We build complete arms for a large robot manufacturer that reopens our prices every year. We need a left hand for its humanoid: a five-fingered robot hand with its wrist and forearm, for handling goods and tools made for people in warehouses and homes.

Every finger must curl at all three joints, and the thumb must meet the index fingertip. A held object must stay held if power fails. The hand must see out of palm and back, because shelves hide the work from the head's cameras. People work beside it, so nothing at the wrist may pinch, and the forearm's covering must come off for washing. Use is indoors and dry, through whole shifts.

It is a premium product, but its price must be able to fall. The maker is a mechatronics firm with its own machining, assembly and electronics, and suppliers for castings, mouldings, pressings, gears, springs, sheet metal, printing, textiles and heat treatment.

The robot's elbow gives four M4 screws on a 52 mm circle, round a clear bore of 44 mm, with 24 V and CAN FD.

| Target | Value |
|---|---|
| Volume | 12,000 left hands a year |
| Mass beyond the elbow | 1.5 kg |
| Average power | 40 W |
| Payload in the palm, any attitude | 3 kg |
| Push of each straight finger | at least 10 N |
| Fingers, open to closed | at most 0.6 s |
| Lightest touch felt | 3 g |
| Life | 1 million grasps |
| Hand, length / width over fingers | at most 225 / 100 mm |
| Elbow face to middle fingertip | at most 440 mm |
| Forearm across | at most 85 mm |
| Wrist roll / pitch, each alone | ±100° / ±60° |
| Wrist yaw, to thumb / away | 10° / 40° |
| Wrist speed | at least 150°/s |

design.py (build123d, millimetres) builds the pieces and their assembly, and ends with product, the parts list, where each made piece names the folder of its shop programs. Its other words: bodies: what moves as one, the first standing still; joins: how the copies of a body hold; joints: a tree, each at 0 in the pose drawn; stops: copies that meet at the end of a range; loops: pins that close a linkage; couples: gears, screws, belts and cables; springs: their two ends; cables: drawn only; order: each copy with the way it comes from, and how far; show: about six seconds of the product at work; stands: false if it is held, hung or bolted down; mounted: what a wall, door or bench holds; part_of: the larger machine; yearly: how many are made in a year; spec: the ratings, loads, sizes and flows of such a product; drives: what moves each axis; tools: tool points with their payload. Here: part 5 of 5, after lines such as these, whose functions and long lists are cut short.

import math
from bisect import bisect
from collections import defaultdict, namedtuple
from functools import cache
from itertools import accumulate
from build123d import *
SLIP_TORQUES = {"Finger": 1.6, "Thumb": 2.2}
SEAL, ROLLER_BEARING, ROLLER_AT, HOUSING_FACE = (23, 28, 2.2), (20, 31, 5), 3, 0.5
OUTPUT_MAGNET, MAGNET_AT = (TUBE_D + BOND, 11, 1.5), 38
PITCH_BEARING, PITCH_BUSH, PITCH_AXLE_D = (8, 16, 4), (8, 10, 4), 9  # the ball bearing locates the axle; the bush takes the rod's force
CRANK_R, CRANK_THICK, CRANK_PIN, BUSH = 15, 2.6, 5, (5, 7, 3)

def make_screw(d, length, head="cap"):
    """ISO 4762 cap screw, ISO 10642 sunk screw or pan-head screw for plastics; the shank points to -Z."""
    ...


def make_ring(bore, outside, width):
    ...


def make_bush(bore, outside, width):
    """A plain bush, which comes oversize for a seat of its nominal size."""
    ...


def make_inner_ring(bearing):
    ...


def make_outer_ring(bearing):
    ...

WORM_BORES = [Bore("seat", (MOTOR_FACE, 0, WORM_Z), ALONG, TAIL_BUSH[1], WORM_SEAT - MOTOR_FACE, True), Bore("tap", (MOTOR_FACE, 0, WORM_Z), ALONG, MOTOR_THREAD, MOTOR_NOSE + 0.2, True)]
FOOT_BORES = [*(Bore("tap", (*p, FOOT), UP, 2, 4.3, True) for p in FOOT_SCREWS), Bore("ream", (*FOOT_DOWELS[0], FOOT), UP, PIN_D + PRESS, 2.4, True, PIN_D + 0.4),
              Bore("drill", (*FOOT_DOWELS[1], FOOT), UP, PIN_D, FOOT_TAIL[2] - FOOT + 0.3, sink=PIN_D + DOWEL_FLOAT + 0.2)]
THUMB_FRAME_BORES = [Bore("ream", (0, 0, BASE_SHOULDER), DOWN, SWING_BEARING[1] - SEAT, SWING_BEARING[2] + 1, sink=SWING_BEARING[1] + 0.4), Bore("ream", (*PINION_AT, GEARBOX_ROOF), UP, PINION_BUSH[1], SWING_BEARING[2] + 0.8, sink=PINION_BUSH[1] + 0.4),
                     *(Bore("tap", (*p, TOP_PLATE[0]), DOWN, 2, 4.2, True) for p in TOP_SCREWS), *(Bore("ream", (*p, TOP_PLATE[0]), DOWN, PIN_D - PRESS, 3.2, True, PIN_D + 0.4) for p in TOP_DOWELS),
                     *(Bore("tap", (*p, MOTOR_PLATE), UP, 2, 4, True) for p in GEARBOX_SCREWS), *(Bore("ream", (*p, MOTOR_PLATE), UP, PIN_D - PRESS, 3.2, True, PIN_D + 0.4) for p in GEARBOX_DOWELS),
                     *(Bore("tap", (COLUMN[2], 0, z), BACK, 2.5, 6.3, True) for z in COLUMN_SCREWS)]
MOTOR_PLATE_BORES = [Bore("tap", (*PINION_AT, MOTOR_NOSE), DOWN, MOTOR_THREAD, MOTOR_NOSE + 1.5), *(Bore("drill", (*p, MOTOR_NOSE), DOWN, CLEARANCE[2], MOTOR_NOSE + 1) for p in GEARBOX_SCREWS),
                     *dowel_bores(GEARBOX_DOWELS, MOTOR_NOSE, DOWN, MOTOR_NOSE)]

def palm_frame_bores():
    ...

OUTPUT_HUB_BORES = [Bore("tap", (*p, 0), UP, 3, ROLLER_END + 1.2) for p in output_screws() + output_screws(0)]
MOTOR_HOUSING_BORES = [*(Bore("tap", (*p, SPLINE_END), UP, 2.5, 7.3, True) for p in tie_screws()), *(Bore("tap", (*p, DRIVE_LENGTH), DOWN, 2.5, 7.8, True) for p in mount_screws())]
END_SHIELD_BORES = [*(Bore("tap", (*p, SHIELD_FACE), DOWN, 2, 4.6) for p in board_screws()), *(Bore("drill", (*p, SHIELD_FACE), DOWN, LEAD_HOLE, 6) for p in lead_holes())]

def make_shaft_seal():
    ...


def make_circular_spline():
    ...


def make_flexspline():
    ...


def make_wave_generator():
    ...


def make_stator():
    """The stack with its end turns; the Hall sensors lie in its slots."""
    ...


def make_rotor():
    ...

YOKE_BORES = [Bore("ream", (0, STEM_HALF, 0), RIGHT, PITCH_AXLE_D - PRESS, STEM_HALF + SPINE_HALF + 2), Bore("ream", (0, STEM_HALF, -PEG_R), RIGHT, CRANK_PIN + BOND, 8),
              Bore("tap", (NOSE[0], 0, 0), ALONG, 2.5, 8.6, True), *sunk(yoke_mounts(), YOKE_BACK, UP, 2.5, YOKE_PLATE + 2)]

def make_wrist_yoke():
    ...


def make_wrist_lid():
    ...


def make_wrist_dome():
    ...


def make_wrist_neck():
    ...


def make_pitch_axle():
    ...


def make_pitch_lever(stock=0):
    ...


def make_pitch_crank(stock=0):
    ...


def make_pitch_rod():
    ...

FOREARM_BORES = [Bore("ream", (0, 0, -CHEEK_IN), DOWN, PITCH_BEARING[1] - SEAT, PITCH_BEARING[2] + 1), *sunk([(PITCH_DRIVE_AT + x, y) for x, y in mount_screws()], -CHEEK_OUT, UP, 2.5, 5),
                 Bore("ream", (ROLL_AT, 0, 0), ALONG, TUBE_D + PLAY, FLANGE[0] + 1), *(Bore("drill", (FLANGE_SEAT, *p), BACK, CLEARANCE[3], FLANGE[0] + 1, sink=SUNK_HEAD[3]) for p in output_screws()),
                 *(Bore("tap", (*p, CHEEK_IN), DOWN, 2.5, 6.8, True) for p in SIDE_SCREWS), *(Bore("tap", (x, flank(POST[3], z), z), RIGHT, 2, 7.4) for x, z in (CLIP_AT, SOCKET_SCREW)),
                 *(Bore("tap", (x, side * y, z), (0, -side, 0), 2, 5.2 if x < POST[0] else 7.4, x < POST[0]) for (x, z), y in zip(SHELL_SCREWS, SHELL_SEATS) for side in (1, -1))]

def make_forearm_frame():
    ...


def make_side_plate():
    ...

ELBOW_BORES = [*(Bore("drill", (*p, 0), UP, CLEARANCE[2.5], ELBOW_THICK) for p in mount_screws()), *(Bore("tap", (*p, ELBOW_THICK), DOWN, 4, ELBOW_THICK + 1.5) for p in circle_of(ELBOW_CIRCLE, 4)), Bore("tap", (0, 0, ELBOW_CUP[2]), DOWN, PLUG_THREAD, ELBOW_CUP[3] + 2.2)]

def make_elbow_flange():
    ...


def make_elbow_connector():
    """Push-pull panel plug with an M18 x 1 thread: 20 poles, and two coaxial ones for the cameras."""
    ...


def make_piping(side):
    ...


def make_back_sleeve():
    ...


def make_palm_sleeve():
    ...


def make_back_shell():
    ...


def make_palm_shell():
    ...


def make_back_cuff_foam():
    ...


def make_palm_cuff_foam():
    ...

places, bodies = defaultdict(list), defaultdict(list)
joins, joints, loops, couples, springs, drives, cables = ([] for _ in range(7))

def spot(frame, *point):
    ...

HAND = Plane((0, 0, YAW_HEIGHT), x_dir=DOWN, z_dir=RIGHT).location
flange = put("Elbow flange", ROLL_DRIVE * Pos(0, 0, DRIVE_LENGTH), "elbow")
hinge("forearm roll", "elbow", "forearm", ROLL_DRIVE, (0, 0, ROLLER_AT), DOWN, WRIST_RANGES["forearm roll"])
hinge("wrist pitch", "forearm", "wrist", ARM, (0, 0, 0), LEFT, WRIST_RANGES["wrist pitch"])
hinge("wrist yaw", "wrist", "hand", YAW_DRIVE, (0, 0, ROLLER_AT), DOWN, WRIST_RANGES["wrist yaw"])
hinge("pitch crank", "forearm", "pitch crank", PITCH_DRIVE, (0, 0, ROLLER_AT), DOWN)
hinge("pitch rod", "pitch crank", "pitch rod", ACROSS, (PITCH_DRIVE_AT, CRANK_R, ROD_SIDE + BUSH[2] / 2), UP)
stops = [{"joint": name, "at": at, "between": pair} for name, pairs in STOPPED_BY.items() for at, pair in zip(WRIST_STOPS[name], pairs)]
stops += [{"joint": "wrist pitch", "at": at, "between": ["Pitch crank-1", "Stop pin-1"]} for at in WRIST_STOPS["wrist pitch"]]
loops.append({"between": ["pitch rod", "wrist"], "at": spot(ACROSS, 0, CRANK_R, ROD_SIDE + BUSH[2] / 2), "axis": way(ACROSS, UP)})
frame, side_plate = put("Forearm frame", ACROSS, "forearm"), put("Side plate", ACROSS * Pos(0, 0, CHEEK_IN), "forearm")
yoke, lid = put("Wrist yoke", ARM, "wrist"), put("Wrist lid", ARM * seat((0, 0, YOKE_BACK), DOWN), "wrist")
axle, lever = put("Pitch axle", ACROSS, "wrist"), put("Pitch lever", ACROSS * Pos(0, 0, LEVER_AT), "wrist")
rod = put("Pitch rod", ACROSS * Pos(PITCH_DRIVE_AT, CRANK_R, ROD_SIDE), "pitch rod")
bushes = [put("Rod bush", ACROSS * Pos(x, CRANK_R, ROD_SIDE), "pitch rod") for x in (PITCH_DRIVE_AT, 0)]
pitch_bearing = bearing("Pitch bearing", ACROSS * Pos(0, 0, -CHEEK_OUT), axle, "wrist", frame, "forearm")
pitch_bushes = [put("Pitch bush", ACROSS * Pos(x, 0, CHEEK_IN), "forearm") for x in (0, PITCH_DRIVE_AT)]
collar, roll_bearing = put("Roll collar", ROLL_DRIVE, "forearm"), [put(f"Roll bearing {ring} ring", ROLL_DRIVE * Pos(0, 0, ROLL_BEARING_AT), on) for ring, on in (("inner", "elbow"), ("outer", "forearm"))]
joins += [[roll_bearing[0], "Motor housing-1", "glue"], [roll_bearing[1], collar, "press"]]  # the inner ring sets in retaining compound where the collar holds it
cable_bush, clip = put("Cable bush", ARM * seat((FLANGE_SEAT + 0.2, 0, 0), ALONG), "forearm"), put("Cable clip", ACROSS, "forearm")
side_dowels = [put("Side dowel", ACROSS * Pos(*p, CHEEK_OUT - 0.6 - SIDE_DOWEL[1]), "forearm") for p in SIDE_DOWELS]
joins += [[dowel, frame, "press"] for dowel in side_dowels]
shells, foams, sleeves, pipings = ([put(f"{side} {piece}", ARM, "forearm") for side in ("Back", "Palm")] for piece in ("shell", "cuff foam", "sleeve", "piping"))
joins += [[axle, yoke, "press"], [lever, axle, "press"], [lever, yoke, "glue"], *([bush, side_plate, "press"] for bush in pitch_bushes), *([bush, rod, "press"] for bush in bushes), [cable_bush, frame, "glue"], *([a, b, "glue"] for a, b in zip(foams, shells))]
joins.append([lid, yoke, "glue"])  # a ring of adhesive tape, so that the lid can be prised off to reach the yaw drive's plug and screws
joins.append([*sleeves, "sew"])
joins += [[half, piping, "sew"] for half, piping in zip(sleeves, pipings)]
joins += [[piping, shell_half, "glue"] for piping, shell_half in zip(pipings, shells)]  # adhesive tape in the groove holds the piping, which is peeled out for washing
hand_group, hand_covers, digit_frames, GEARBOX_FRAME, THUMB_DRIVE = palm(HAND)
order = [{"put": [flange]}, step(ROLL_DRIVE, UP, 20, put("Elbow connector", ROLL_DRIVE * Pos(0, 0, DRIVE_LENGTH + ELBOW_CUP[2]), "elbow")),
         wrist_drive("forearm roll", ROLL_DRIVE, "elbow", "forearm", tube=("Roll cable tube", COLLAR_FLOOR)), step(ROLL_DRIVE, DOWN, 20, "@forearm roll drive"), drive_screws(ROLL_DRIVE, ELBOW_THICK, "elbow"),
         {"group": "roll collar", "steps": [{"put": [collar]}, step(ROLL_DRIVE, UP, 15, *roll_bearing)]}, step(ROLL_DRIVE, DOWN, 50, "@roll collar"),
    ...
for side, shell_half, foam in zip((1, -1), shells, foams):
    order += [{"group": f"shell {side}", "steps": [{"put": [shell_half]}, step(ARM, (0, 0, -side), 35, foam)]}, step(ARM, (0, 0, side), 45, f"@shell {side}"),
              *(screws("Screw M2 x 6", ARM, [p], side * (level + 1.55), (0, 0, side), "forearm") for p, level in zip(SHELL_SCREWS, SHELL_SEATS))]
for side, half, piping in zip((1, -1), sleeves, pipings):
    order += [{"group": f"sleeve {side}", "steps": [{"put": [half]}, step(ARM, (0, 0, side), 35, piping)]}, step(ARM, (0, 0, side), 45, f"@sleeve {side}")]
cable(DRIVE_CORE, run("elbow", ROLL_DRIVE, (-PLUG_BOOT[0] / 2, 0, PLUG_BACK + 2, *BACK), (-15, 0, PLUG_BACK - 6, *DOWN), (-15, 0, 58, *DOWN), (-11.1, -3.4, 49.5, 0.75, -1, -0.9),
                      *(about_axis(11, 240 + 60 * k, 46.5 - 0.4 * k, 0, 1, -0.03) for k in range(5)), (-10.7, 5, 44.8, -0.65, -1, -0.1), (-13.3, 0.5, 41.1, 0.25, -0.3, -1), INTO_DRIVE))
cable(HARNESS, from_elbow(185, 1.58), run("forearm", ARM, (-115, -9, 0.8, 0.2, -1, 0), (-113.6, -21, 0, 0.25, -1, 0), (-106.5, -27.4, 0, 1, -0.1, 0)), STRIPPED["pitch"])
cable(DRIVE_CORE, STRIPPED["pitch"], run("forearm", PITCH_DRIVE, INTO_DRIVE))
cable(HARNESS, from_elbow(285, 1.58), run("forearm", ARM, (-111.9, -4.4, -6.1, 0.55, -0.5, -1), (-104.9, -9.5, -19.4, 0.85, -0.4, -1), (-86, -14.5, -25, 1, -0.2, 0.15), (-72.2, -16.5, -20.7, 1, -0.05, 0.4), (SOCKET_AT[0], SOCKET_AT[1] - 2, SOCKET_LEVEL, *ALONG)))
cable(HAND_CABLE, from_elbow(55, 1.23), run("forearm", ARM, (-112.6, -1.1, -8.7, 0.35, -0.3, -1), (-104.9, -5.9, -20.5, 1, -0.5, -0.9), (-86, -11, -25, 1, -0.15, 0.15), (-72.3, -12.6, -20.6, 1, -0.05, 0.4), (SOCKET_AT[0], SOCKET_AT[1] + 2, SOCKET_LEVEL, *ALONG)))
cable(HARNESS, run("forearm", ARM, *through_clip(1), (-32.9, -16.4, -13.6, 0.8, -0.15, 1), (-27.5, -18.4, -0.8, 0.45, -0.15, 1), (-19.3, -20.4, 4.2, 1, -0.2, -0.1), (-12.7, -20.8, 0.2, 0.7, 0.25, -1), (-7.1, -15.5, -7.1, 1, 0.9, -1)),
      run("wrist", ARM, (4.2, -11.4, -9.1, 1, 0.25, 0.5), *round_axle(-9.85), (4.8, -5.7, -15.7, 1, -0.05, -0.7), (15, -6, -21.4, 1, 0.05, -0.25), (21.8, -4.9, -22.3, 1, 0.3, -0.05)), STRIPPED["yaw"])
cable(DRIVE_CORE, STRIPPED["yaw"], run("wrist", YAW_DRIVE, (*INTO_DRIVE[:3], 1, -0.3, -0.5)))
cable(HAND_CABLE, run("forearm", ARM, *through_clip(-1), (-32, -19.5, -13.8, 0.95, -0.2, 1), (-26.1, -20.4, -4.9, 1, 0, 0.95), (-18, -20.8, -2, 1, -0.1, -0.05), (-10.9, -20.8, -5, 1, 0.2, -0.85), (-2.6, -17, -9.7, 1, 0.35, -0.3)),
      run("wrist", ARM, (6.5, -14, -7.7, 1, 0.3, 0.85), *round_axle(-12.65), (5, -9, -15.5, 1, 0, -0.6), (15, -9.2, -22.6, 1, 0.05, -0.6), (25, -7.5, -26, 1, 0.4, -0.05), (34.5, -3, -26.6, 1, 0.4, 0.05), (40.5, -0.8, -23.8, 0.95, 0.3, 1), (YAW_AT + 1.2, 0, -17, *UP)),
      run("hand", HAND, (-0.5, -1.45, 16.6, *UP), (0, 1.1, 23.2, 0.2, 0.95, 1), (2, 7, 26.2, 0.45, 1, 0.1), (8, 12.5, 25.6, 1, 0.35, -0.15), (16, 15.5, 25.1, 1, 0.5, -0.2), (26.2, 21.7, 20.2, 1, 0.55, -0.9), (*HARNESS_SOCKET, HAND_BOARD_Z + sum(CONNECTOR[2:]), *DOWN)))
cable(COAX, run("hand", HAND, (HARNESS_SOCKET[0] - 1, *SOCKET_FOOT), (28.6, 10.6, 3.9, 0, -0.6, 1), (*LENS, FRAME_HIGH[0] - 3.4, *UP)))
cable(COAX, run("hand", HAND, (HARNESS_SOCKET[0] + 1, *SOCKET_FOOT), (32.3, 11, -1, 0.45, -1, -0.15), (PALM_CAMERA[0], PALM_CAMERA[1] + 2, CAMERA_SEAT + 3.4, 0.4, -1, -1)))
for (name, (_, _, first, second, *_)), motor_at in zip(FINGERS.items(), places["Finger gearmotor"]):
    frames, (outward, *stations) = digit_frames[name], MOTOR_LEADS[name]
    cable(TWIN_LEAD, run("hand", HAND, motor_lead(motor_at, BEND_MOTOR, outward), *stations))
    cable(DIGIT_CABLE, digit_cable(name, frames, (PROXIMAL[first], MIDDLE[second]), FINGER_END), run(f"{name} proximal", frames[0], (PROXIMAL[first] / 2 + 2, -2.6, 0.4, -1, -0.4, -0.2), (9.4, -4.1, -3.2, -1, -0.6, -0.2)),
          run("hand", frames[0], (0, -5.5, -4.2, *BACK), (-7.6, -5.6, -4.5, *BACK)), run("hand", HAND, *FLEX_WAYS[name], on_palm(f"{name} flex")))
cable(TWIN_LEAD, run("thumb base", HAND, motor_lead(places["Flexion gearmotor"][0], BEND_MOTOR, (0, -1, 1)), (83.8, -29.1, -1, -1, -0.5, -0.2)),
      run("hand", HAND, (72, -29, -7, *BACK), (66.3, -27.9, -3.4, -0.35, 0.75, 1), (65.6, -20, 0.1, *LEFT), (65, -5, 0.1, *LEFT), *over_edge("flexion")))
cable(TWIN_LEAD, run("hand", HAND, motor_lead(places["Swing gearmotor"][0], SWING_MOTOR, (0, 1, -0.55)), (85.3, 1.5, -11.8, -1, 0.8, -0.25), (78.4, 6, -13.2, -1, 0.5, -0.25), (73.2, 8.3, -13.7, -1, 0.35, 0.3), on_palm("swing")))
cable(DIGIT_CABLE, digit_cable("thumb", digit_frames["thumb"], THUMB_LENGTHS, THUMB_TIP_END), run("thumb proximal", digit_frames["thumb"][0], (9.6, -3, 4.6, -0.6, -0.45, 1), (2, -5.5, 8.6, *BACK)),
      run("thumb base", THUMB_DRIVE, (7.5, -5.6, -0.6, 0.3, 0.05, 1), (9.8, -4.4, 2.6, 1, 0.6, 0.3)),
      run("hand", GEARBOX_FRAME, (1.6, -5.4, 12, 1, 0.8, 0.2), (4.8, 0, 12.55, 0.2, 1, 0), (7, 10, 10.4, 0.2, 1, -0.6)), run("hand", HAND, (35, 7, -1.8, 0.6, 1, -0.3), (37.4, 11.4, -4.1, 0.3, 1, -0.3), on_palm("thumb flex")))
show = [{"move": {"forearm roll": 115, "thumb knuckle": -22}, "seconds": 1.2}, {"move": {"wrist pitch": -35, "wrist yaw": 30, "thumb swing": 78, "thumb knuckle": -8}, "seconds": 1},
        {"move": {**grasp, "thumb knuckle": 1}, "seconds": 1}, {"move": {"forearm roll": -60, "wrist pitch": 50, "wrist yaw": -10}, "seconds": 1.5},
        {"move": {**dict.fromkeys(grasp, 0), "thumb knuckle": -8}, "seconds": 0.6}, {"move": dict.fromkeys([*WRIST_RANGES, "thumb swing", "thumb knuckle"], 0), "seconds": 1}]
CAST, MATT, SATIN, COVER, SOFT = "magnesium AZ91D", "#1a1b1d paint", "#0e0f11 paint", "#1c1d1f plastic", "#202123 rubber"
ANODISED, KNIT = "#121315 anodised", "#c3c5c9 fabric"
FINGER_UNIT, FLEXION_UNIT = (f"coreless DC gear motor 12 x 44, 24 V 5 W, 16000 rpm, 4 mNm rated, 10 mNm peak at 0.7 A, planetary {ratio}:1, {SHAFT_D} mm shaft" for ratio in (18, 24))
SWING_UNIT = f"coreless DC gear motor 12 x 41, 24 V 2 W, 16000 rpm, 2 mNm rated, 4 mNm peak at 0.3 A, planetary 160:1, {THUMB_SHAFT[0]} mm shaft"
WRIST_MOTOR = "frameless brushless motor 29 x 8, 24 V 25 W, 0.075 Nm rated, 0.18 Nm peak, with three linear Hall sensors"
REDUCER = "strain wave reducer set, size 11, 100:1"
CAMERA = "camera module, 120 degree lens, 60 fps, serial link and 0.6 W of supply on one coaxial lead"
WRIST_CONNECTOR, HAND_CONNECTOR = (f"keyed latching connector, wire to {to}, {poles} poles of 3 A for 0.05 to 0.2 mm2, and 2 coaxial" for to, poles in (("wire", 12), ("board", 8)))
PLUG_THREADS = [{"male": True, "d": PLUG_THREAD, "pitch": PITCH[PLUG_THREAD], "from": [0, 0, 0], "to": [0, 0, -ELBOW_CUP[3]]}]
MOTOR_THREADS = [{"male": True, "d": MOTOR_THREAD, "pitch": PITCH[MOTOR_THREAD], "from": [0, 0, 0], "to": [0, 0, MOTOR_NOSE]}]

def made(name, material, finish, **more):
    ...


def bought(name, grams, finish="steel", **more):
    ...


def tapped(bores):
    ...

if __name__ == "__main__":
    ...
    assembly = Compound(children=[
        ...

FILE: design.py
        *[at * make_stator() for at in places["Stator"]],  # Stator
        *[at * make_rotor() for at in places["Rotor"]],  # Rotor
        *[at * make_circular_spline() for at in places["Circular spline"]],  # Circular spline
        *[at * make_flexspline() for at in places["Flexspline"]],  # Flexspline
        *[at * make_wave_generator() for at in places["Wave generator"]],  # Wave generator
        *[at * make_inner_ring(ROLLER_BEARING) for at in places["Crossed roller bearing inner ring"]],  # Crossed roller bearing inner ring
        *[at * make_outer_ring(ROLLER_BEARING) for at in places["Crossed roller bearing outer ring"]],  # Crossed roller bearing outer ring
        *[at * make_shaft_seal() for at in places["Shaft seal"]],  # Shaft seal
        *[at * make_ring(*OUTPUT_MAGNET) for at in places["Output magnet"]],  # Output magnet
        places["Wrist yoke"][0] * make_wrist_yoke(),  # Wrist yoke-1
        places["Wrist dome"][0] * make_wrist_dome(),  # Wrist dome-1
        places["Wrist neck"][0] * make_wrist_neck(),  # Wrist neck-1
        places["Wrist lid"][0] * make_wrist_lid(),  # Wrist lid-1
        places["Pitch axle"][0] * make_pitch_axle(),  # Pitch axle-1
        places["Pitch lever"][0] * make_pitch_lever(),  # Pitch lever-1
        places["Pitch crank"][0] * make_pitch_crank(),  # Pitch crank-1
        places["Pitch rod"][0] * make_pitch_rod(),  # Pitch rod-1
        *[at * make_bush(*BUSH) for at in places["Rod bush"]],  # Rod bush
        *[at * make_bush(*PITCH_BUSH) for at in places["Pitch bush"]],  # Pitch bush
        places["Pitch bearing inner ring"][0] * make_inner_ring(PITCH_BEARING),  # Pitch bearing inner ring-1
        places["Pitch bearing outer ring"][0] * make_outer_ring(PITCH_BEARING),  # Pitch bearing outer ring-1
        places["Forearm frame"][0] * make_forearm_frame(),  # Forearm frame-1
        places["Side plate"][0] * make_side_plate(),  # Side plate-1
        places["Elbow flange"][0] * make_elbow_flange(),  # Elbow flange-1
        places["Elbow connector"][0] * make_elbow_connector(),  # Elbow connector-1
        places["Back shell"][0] * make_back_shell(),  # Back shell-1
        places["Back cuff foam"][0] * make_back_cuff_foam(),  # Back cuff foam-1
        places["Back sleeve"][0] * make_back_sleeve(),  # Back sleeve-1
        places["Back piping"][0] * make_piping(1),  # Back piping-1
        places["Palm shell"][0] * make_palm_shell(),  # Palm shell-1
        places["Palm cuff foam"][0] * make_palm_cuff_foam(),  # Palm cuff foam-1
        places["Palm sleeve"][0] * make_palm_sleeve(),  # Palm sleeve-1
        places["Palm piping"][0] * make_piping(-1),  # Palm piping-1
        *[at * make_screw(2, 4) for at in places["Screw M2 x 4"]],  # Screw M2 x 4
        *[at * make_screw(2, 6) for at in places["Screw M2 x 6"]],  # Screw M2 x 6
        *[at * make_screw(3, 8) for at in places["Screw M3 x 8"]],  # Screw M3 x 8
        *[at * make_screw(2.5, 10, "sunk") for at in places["Sunk screw M2.5 x 10"]],  # Sunk screw M2.5 x 10
        *[at * make_screw(2.5, 25, "sunk") for at in places["Sunk screw M2.5 x 25"]],  # Sunk screw M2.5 x 25
        *[at * make_screw(3, 10, "sunk") for at in places["Sunk screw M3 x 10"]],  # Sunk screw M3 x 10
        *[at * make_screw(3, 16, "sunk") for at in places["Sunk screw M3 x 16"]],  # Sunk screw M3 x 16
        *[at * make_screw(2.2, 6.5, "pan") for at in places["Tapping screw 2.2 x 6.5"]],  # Tapping screw 2.2 x 6.5
        *[at * make_screw(2.2, 19, "pan") for at in places["Tapping screw 2.2 x 19"]],  # Tapping screw 2.2 x 19
    ])

product = {
    "name": "Humanoid robot hand with wrist and forearm",
    "yearly": 12000,
    "stands": False, "mounted": [flange], "part_of": "humanoid robot",
    "spec": {"grams": 1500, "volts": 24, "watts": 40},
    "tools": [{"on": "Palm pad-1", "at": spot(HAND, 76, 4, -18), "payload_kg": 3}],
    "bodies": bodies, "joins": joins, "joints": joints, "stops": stops, "loops": loops, "couples": couples, "springs": springs, "drives": drives, "cables": cables, "order": order, "show": show,
    "pieces": {
        "Knuckle housing": made("Knuckle housing", CAST, MATT, threads=tapped([*WORM_BORES, *FOOT_BORES])),
        "Little knuckle housing": made("Little knuckle housing", CAST, MATT, threads=tapped([*WORM_BORES, *FOOT_BORES])),
        "Finger gearmotor": bought(FINGER_UNIT, 26, threads=MOTOR_THREADS),
        "Finger gearmotor shaft": bought(FINGER_UNIT, 0.6),
        "Worm": made("Worm", "alloy steel 42CrMo4", "steel"),
        "Worm wheel": made("Worm wheel", "phosphor bronze", "bronze"),
        "Little worm wheel": made("Little worm wheel", "phosphor bronze", "bronze"),
        "Wheel axle": made("Wheel axle", "steel C45", "blackened steel"),
        "Wheel hub": made("Wheel hub", "alloy steel 42CrMo4", "steel"),
        "Finger tolerance ring": bought(f"tolerance ring 8 x 9 x 4, slips at {SLIP_TORQUES['Finger']} Nm", 0.1),
        "Thumb tolerance ring": bought(f"tolerance ring 8 x 9 x 4, slips at {SLIP_TORQUES['Thumb']} Nm", 0.1),
        "Worm bush": bought("flanged plain bearing bush 2 x 4 x 1.5, sintered bronze", 0.1, "bronze"),
        "Worm tail bush": bought("plain bearing bush 4 x 8 x 2.5, sintered bronze", 0.6, "bronze"),
        "Near axle bush": bought("plain bearing bush 5 x 6 x 2.5, steel-backed PTFE", 0.15),
        "Far axle bush": bought("plain bearing bush 4 x 6 x 2.5, sintered bronze", 0.25, "bronze"),
        "Grease cap": made("Grease cap", "PA6", "black plastic"),
        "Thrust bearing shaft ring": bought("thrust ball bearing F4-8M 4 x 8 x 3.5", 0.4),
        "Thrust bearing housing ring": bought("thrust ball bearing F4-8M 4 x 8 x 3.5", 0.25),
        "Axle bearing inner ring": bought("ball bearing MR74ZZ 4 x 7 x 2.5", 0.14),
        "Axle bearing outer ring": bought("ball bearing MR74ZZ 4 x 7 x 2.5", 0.26),
        "Long proximal segment": made("Long proximal segment", CAST, MATT),
        "Medium proximal segment": made("Medium proximal segment", CAST, MATT),
        "Short proximal segment": made("Short proximal segment", CAST, MATT),
        "Thumb proximal segment": made("Thumb proximal segment", CAST, MATT),
        "Long middle segment": made("Long middle segment", CAST, MATT),
        "Short middle segment": made("Short middle segment", CAST, MATT),
        "Thumb middle segment": made("Thumb middle segment", CAST, MATT),
        "Finger end segment": made("Finger end segment", "aluminium A380", MATT),
        "Thumb end segment": made("Thumb end segment", "aluminium A380", MATT),
        "Long drive link": made("Long drive link", "stainless spring steel 301", "blackened steel"),
        "Medium drive link": made("Medium drive link", "stainless spring steel 301", "blackened steel"),
        "Short drive link": made("Short drive link", "stainless spring steel 301", "blackened steel"),
        "Thumb drive link": made("Thumb drive link", "stainless spring steel 301", "blackened steel"),
        "Long tip link": made("Long tip link", "stainless spring steel 301", "blackened steel"),
        "Short tip link": made("Short tip link", "stainless spring steel 301", "blackened steel"),
        "Thumb tip link": made("Thumb tip link", "stainless spring steel 301", "blackened steel"),
        "Finger spring": made("Finger spring", "spring steel", "blackened steel", flexible=True),  # music wire, EN 10270-1 DH
        "Thumb spring": made("Thumb spring", "stainless spring steel 301", "steel", flexible=True),
        "Spring arbor": bought("spacer sleeve 2.1 x 4.5 x 4.4", 0.06, "black plastic", material="PA6"),
        "Pin 2 x 3": {"bought": "ISO2338 2x3", "finish": "blackened steel"},
        "Pin 2 x 4": bought("hardened dowel pin ISO 8734 2 x 4", 0.1, "blackened steel"),
        "Pin 2 x 5": {"bought": "ISO2338 2x5", "finish": "blackened steel"},
        "Link stud": made("Link stud", "steel C45", "blackened steel"),
        "Link pin": bought("hardened dowel pin ISO 8734 2 x 16", 0.39, "blackened steel"),
        "Hinge bush": bought("plain bearing bush 2 x 3 x 2, steel-backed PTFE", 0.05),
        "Hinge pin": bought("hardened dowel pin ISO 8734 2 x 16", 0.39, "blackened steel"),
        "Long grip pad": made("Long grip pad", "rubber NBR", SOFT),
        "Medium grip pad": made("Medium grip pad", "rubber NBR", SOFT),
        "Short grip pad": made("Short grip pad", "rubber NBR", SOFT),
        "Long pad carrier": made("Long pad carrier", "PA6-GF30", COVER),
        "Medium pad carrier": made("Medium pad carrier", "PA6-GF30", COVER),
        "Short pad carrier": made("Short pad carrier", "PA6-GF30", COVER),
        "Thumb pad": made("Thumb pad", "rubber NBR", SOFT),
        "Soft fingertip": made("Soft fingertip", "silicone", SOFT),
        "Soft thumb tip": made("Soft thumb tip", "silicone", SOFT),
        "Tactile board": made("Tactile board", "FR4", "green"),
        "Tactile magnet": {"bought": "MAGNET 3x1"},
        "Axle encoder ring": bought("magnetic ring encoder 14 bit, bore 4, 3.3 V", 0.1, "dark grey plastic"),
        "Axle encoder head": bought("magnetic ring encoder 14 bit, bore 4, 3.3 V", 0.05, "black plastic"),
        "Pin encoder ring": bought("magnetic ring encoder 14 bit, bore 2, 3.3 V", 0.1, "dark grey plastic"),
        "Pin encoder head": bought("magnetic ring encoder 14 bit, bore 2, 3.3 V", 0.05, "black plastic"),
        "Thumb base": made("Thumb base", CAST, MATT, threads=tapped(WORM_BORES)),
        "Thumb shroud": made("Thumb shroud", CAST, MATT),
        "Thumb frame": made("Thumb frame", CAST, MATT, threads=tapped(THUMB_FRAME_BORES)),
        "Thumb motor plate": made("Thumb motor plate", "aluminium 5052-H32", ANODISED, threads=tapped(MOTOR_PLATE_BORES)),
        "Thumb pivot plate": made("Thumb pivot plate", "aluminium 5052-H32", ANODISED),
        "Swing pinion": made("Swing pinion", "case-hardening steel 16MnCr5", "steel"),
        "Swing gear": made("Swing gear", "case-hardening steel 16MnCr5", "steel"),
        "Pinion bush": bought("plain bearing bush 4 x 5 x 2.5, steel-backed PTFE", 0.12),
        "Swing bearing inner ring": bought("ball bearing 6701 12 x 18 x 4", 1.1),
        "Swing bearing outer ring": bought("ball bearing 6701 12 x 18 x 4", 2),
        "Flexion gearmotor": bought(FLEXION_UNIT, 26, threads=MOTOR_THREADS),
        "Flexion gearmotor shaft": bought(FLEXION_UNIT, 0.6),
        "Swing gearmotor": bought(SWING_UNIT, 24, threads=MOTOR_THREADS),
        "Swing gearmotor shaft": bought(SWING_UNIT, 0.8),
        "Pivot pin": {"bought": "ISO2338 4x8"},
        "Thin bearing inner ring": bought("ball bearing 6700 10 x 15 x 3", 0.49),
        "Thin bearing outer ring": bought("ball bearing 6700 10 x 15 x 3", 0.91),
        "Palm frame": made("Palm frame", CAST, MATT, threads=tapped(palm_frame_bores())),
        "Back cover": made("Back cover", "PC-ABS", COVER),
        "Palm cover": made("Palm cover", "PC-ABS", COVER),
        "Palm pad": made("Palm pad", "rubber NBR", SOFT),
        "Lens bezel": made("Lens bezel", "PC-ABS", "#08090a plastic"),
        "Hand board": made("Hand board", "FR4", "green"),
        "Camera": bought(CAMERA, 1.6, "#08090a plastic"),
        "Camera lens": bought(CAMERA, 0.05, "#0b1622 plastic"),
        "Output hub": made("Output hub", "aluminium 7075-T6", ANODISED, threads=tapped(OUTPUT_HUB_BORES)),
        "Output housing": made("Output housing", "aluminium 6061-T6", ANODISED),
        "Motor housing": made("Motor housing", "aluminium 6061-T6", ANODISED, threads=tapped(MOTOR_HOUSING_BORES)),
        "End shield": made("End shield", "aluminium 6061-T6", "aluminium", threads=tapped(END_SHIELD_BORES)),
        "Bearing spacer": made("Bearing spacer", "aluminium 6061-T6", "aluminium"),
        "Rotor shaft": made("Rotor shaft", "stainless steel 303", "steel"),
        "Cable tube": made("Cable tube", "stainless steel 304", "steel"),
        "Roll cable tube": made("Roll cable tube", "stainless steel 304", "steel"),
        "Roll collar": made("Roll collar", CAST, MATT),
        "Roll bearing inner ring": bought("ball bearing 6709 45 x 55 x 6", 9),
        "Roll bearing outer ring": bought("ball bearing 6709 45 x 55 x 6", 16),
        "Stop pin": {"bought": "ISO2338 4x12", "finish": "blackened steel"},
        "Thermal pad": made("Thermal pad", "silicone", "grey rubber"),
        "Drive board": made("Drive board", "FR4", "green"),
        "Lead bush": bought("cable bush 3.9 x 4.5 x 3.3", 0.02, "white plastic", material="PA6"),
        "Cable bush": bought("cable bush 6 x 7 x 4, round mouth", 0.04, "black plastic", material="PA6"),
        "Tube grommet": bought("tube end grommet for 7 mm tube, bore 5.4", 0.1, "black rubber", material="rubber NBR"),
        "Wrist socket": bought(WRIST_CONNECTOR, 1.4, "black plastic"),
        "Wrist plug": bought(WRIST_CONNECTOR, 1.2, "black plastic"),
        "Hand socket": bought(HAND_CONNECTOR, 1.2, "black plastic"),
        "Hand plug": bought(HAND_CONNECTOR, 1.2, "black plastic"),
        "Side dowel": {"bought": "ISO2338 3x8", "finish": "blackened steel"},
        "Cable clip": bought("cable P-clip for two cables up to 2.9", 0.1, "black plastic", material="PA6"),
        "Stator": bought(WRIST_MOTOR, 21, "copper"),
        "Rotor": bought(WRIST_MOTOR, 7.5),
        "Circular spline": bought(REDUCER, 21),
        "Flexspline": bought(REDUCER, 9),
        "Wave generator": bought(REDUCER, 14),
        "Crossed roller bearing inner ring": bought("crossed roller bearing 20 x 31 x 5", 5.25),
        "Crossed roller bearing outer ring": bought("crossed roller bearing 20 x 31 x 5", 9.75),
        "Shaft seal": bought("lip seal 23 x 28 x 2.2", 0.4, "black rubber", material="rubber NBR"),
        "Output magnet": bought("encoder ring magnet 7 x 11 x 1.5, diametric", 0.6),
        "Wrist yoke": made("Wrist yoke", CAST, SATIN, threads=tapped(YOKE_BORES)),
        "Wrist dome": made("Wrist dome", CAST, SATIN),
        "Wrist neck": made("Wrist neck", CAST, SATIN),
        "Wrist lid": made("Wrist lid", "PC-ABS", COVER),
        "Pitch axle": made("Pitch axle", "alloy steel 42CrMo4", "blackened steel"),
        "Pitch lever": made("Pitch lever", "alloy steel 42CrMo4", "blackened steel"),
        "Pitch crank": made("Pitch crank", "alloy steel 42CrMo4", "blackened steel"),
        "Pitch rod": made("Pitch rod", "alloy steel 42CrMo4", "blackened steel"),
        "Rod bush": bought("plain bearing bush 5 x 7 x 3, steel-backed PTFE", 0.4),
        "Pitch bush": bought("plain bearing bush 8 x 10 x 4, steel-backed PTFE", 0.8),
        "Pitch bearing inner ring": bought("ball bearing 618/8, open, 8 x 16 x 4", 1.12),
        "Pitch bearing outer ring": bought("ball bearing 618/8, open, 8 x 16 x 4", 2.08),
        "Forearm frame": made("Forearm frame", CAST, MATT, threads=tapped(FOREARM_BORES)),
        "Side plate": made("Side plate", "aluminium 5052-H32", ANODISED),
        "Elbow flange": made("Elbow flange", CAST, MATT, threads=tapped(ELBOW_BORES)),
        "Elbow connector": bought("push-pull panel connector M18 x 1, 20 poles of 4 A and 2 coaxial, with potted leads", 24, "nickel", threads=PLUG_THREADS),
        "Back shell": made("Back shell", "PC-ABS", "#0b0c0d plastic"),
        "Back cuff foam": made("Back cuff foam", "foam", "#0b0c0d plastic"),
        "Back sleeve": made("Back sleeve", "fabric", KNIT),
        "Back piping": bought("knit-covered piping cord 1.5 mm with a sewing tape, by the metre", 0.3, KNIT, material="fabric"),
        "Palm shell": made("Palm shell", "PC-ABS", "#0b0c0d plastic"),
        "Palm cuff foam": made("Palm cuff foam", "foam", "#0b0c0d plastic"),
        "Palm sleeve": made("Palm sleeve", "fabric", KNIT),
        "Palm piping": bought("knit-covered piping cord 1.5 mm with a sewing tape, by the metre", 0.3, KNIT, material="fabric"),
        "Screw M2 x 4": {"bought": "ISO4762 M2x4", "finish": "blackened steel"},
        "Screw M2 x 6": {"bought": "ISO4762 M2x6", "finish": "blackened steel"},
        "Screw M3 x 8": {"bought": "ISO4762 M3x8", "finish": "blackened steel"},
        "Sunk screw M2.5 x 10": {"bought": "ISO10642 M2.5x10", "finish": "blackened steel"},
        "Sunk screw M2.5 x 25": {"bought": "ISO10642 M2.5x25", "finish": "blackened steel"},
        "Sunk screw M3 x 10": {"bought": "ISO10642 M3x10", "finish": "blackened steel"},
        "Sunk screw M3 x 16": {"bought": "ISO10642 M3x16", "finish": "blackened steel"},
        "Tapping screw 2.2 x 6.5": {"bought": "TAPPING 2.2x6.5", "finish": "blackened steel"},
        "Tapping screw 2.2 x 19": {"bought": "TAPPING 2.2x19", "finish": "blackened steel"},
    },
}
